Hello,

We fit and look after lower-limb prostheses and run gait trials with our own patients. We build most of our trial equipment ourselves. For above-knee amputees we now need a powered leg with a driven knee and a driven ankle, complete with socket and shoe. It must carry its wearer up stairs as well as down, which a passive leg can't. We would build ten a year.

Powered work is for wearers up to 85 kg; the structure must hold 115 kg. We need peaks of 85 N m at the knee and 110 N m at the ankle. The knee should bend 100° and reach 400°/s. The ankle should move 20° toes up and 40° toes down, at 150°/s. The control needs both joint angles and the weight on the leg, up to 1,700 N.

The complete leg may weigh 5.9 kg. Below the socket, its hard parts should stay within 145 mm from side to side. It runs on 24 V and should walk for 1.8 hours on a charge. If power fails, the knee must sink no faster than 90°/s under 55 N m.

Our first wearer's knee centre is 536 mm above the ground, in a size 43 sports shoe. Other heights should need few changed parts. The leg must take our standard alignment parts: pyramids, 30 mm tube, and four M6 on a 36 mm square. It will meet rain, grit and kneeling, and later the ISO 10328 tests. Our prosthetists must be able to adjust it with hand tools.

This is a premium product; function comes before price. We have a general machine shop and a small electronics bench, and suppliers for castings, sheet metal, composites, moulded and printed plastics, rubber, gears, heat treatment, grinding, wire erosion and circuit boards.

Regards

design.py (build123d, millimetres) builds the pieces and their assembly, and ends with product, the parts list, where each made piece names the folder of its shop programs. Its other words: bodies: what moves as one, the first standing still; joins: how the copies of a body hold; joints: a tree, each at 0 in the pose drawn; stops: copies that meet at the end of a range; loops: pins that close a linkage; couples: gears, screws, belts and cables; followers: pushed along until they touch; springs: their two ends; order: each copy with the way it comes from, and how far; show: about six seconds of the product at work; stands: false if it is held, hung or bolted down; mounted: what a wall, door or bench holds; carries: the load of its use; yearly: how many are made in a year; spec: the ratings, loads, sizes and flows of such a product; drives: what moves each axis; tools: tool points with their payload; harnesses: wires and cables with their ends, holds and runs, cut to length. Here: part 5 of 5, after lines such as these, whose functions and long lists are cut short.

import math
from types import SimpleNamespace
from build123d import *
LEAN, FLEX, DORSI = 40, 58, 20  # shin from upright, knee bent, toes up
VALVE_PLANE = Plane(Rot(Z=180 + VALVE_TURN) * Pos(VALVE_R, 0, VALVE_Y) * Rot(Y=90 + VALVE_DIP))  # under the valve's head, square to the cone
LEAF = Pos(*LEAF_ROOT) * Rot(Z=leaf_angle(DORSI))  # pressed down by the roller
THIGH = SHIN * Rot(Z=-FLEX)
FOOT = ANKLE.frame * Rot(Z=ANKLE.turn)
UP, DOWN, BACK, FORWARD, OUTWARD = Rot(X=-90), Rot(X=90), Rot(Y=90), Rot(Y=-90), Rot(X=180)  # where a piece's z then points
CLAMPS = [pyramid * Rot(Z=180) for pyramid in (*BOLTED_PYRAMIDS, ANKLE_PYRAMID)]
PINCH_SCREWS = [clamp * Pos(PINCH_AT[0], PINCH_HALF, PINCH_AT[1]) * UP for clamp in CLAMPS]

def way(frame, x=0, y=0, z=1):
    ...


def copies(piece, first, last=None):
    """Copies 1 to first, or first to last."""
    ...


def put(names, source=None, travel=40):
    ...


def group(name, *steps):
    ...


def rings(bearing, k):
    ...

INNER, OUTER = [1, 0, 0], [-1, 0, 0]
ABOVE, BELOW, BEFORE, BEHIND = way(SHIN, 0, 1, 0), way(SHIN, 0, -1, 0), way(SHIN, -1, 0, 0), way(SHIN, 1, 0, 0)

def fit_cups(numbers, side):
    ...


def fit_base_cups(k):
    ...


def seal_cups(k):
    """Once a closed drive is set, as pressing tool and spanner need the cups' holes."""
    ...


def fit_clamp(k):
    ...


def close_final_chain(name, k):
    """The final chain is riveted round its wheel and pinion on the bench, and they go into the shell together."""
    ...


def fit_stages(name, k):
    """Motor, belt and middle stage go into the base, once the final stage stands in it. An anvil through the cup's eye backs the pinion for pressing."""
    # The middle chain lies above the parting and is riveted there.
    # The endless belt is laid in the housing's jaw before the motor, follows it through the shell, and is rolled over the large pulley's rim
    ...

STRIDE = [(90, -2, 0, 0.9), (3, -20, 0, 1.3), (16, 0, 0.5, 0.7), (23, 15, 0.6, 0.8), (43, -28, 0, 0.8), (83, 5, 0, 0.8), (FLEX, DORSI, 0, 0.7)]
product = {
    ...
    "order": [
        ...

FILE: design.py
        group("ankle unit",
              put("Ankle outer shell-1"), *fit_base_cups(2),
              group("ankle output", put("Ankle output sprocket-1"), *close_final_chain("Ankle", 2), put("Outer chain guard-1", OUTER), put("Inner chain guard-1", INNER),
                    put("Foot bracket-1", way(FOOT, 0, -1, 0), 80), put("Ankle shaft-1", INNER, 50), put("Angle magnet-2", OUTER), put(rings("Ankle bearing", 1), OUTER), put(rings("Ankle bearing", 2), INNER)),
              put("@ankle output", INNER, 50), *fit_stages("Ankle", 2), put("Roller pin-1", INNER), put(["Roller hub-1", "Roller-1"], INNER),
              put("Ankle inner shell-1", INNER), put(copies("Case screw", 3, 6), INNER),
              *fit_cups((5, 7), INNER), *seal_cups(2), put("Sensor cup-1", OUTER), put("Hall board-3", OUTER), put(copies("Hall board screw", 5, 6), OUTER),
              put("Cable clip-1", OUTER), put("Clip screw-1", OUTER),
              group("spring foot", put(["Spring foot-1", "Spring leaf-1"]), put("Cam-1", way(FOOT * LEAF, 0, 1, 0)), put(copies("Cam screw", 2), way(FOOT * LEAF, 0, 1, 0))),
              put("@spring foot", way(FOOT, 0, -1, 0)), put("Backing plate-1", way(FOOT, 0, -1, 0)), put(copies("Foot bolt", 3), way(FOOT, 0, -1, 0)),
              put("Four-hole pyramid-1", ABOVE), put(copies("Pyramid screw", 4), ABOVE), put("Tube clamp-3", ABOVE), *fit_clamp(3),
              put("Pylon-1", ABOVE), put("Pinch screw-3", way(PINCH_SCREWS[2])), put("Tube clamp-2", ABOVE), put("Pinch screw-2", way(PINCH_SCREWS[1]))),
        put("@ankle unit", BELOW), *fit_clamp(2),
        put("Gap pad-1", INNER, 70), put("Main board-1", INNER, 70), put("Cover screw-11", INNER, 70), put("Brake resistor-1", INNER), put("Resistor screw-1", ABOVE, 20),
        group("ledge", put("Bay ledge-1"), put("Charge socket-1", BELOW), put("Charge socket nut-1", ABOVE)), put("@ledge", INNER), put(copies("Ledge screw", 2), INNER),
        put("Sensor lid-1", OUTER), put(copies("Sensor cup screw", 3), OUTER),
        put("Battery cradle-1", INNER, 70), put(copies("Cradle screw", 4), INNER, 70), put("Battery liner-1", INNER, 70), put("Battery-1", INNER, 70), put("Battery pad-1", INNER),
        put("Knee cover-1", INNER, 100), put(copies("Cover screw", 2), BEFORE), put(copies("Cover screw", 6, 7), BEHIND),
        group("bay cover", put("Bay cover-1"), put(["Power switch-1", "Power button-1"], INNER), put("Switch nut-1", OUTER), put("Lamp-1", INNER), put("Lamp nut-1", OUTER)),
        put("@bay cover", INNER, 100), put("Cover screw-3", BEFORE), put("Cover screw-8", BEHIND), put("Link plug-1", INNER),
        put("Ankle cover-1", OUTER, 50), put(copies("Cover screw", 9, 10), OUTER, 50), put("Shin guard-1", BEFORE), put(copies("Cover screw", 4, 5), BEFORE),
        # Foot shell and shoe are stretched over the heel with a horn
        put("Foot shell-1", way(FOOT, -1, -0.25, 0), 260), put(["Shoe upper-1", "Shoe overlays-1", "Shoe sole-1", "Shoe laces-1"], way(FOOT, -1, -0.25, 0), 300),
        group("socket", put("Socket adapter-1"), put("Socket end-1", way(CLAMPS[0])), put("Socket-1", way(CLAMPS[0])),
              *[put(names, way(CLAMPS[0]), 230) for names in ("Socket plate-1", copies("Socket screw", 4), "Socket seal-1")], put("Suction valve-1", way(THIGH * UP * VALVE_PLANE.location))),
        put("@socket", way(CLAMPS[0])), put("Pinch screw-1", way(PINCH_SCREWS[0]))],
    "show": [{"move": {"knee": bent - FLEX, "ankle": toes_up - DORSI, "load cell": sink}, "seconds": seconds} for bent, toes_up, sink, seconds in STRIDE],
    "carries": [{"on": ["Foot bracket-1"], "newtons": 1130, "way": ABOVE}],  # a wearer of 115 kg
    "spec": {"grams": 5900, "volts": 24, "run_hours": 1.8,
             "loads": [{"joint": "knee", "newton_metres": 85}, {"joint": "ankle", "newton_metres": 110}]},
    "stands": False,
    "mounted": ["Socket-1"],  # held on the wearer's limb by suction
}
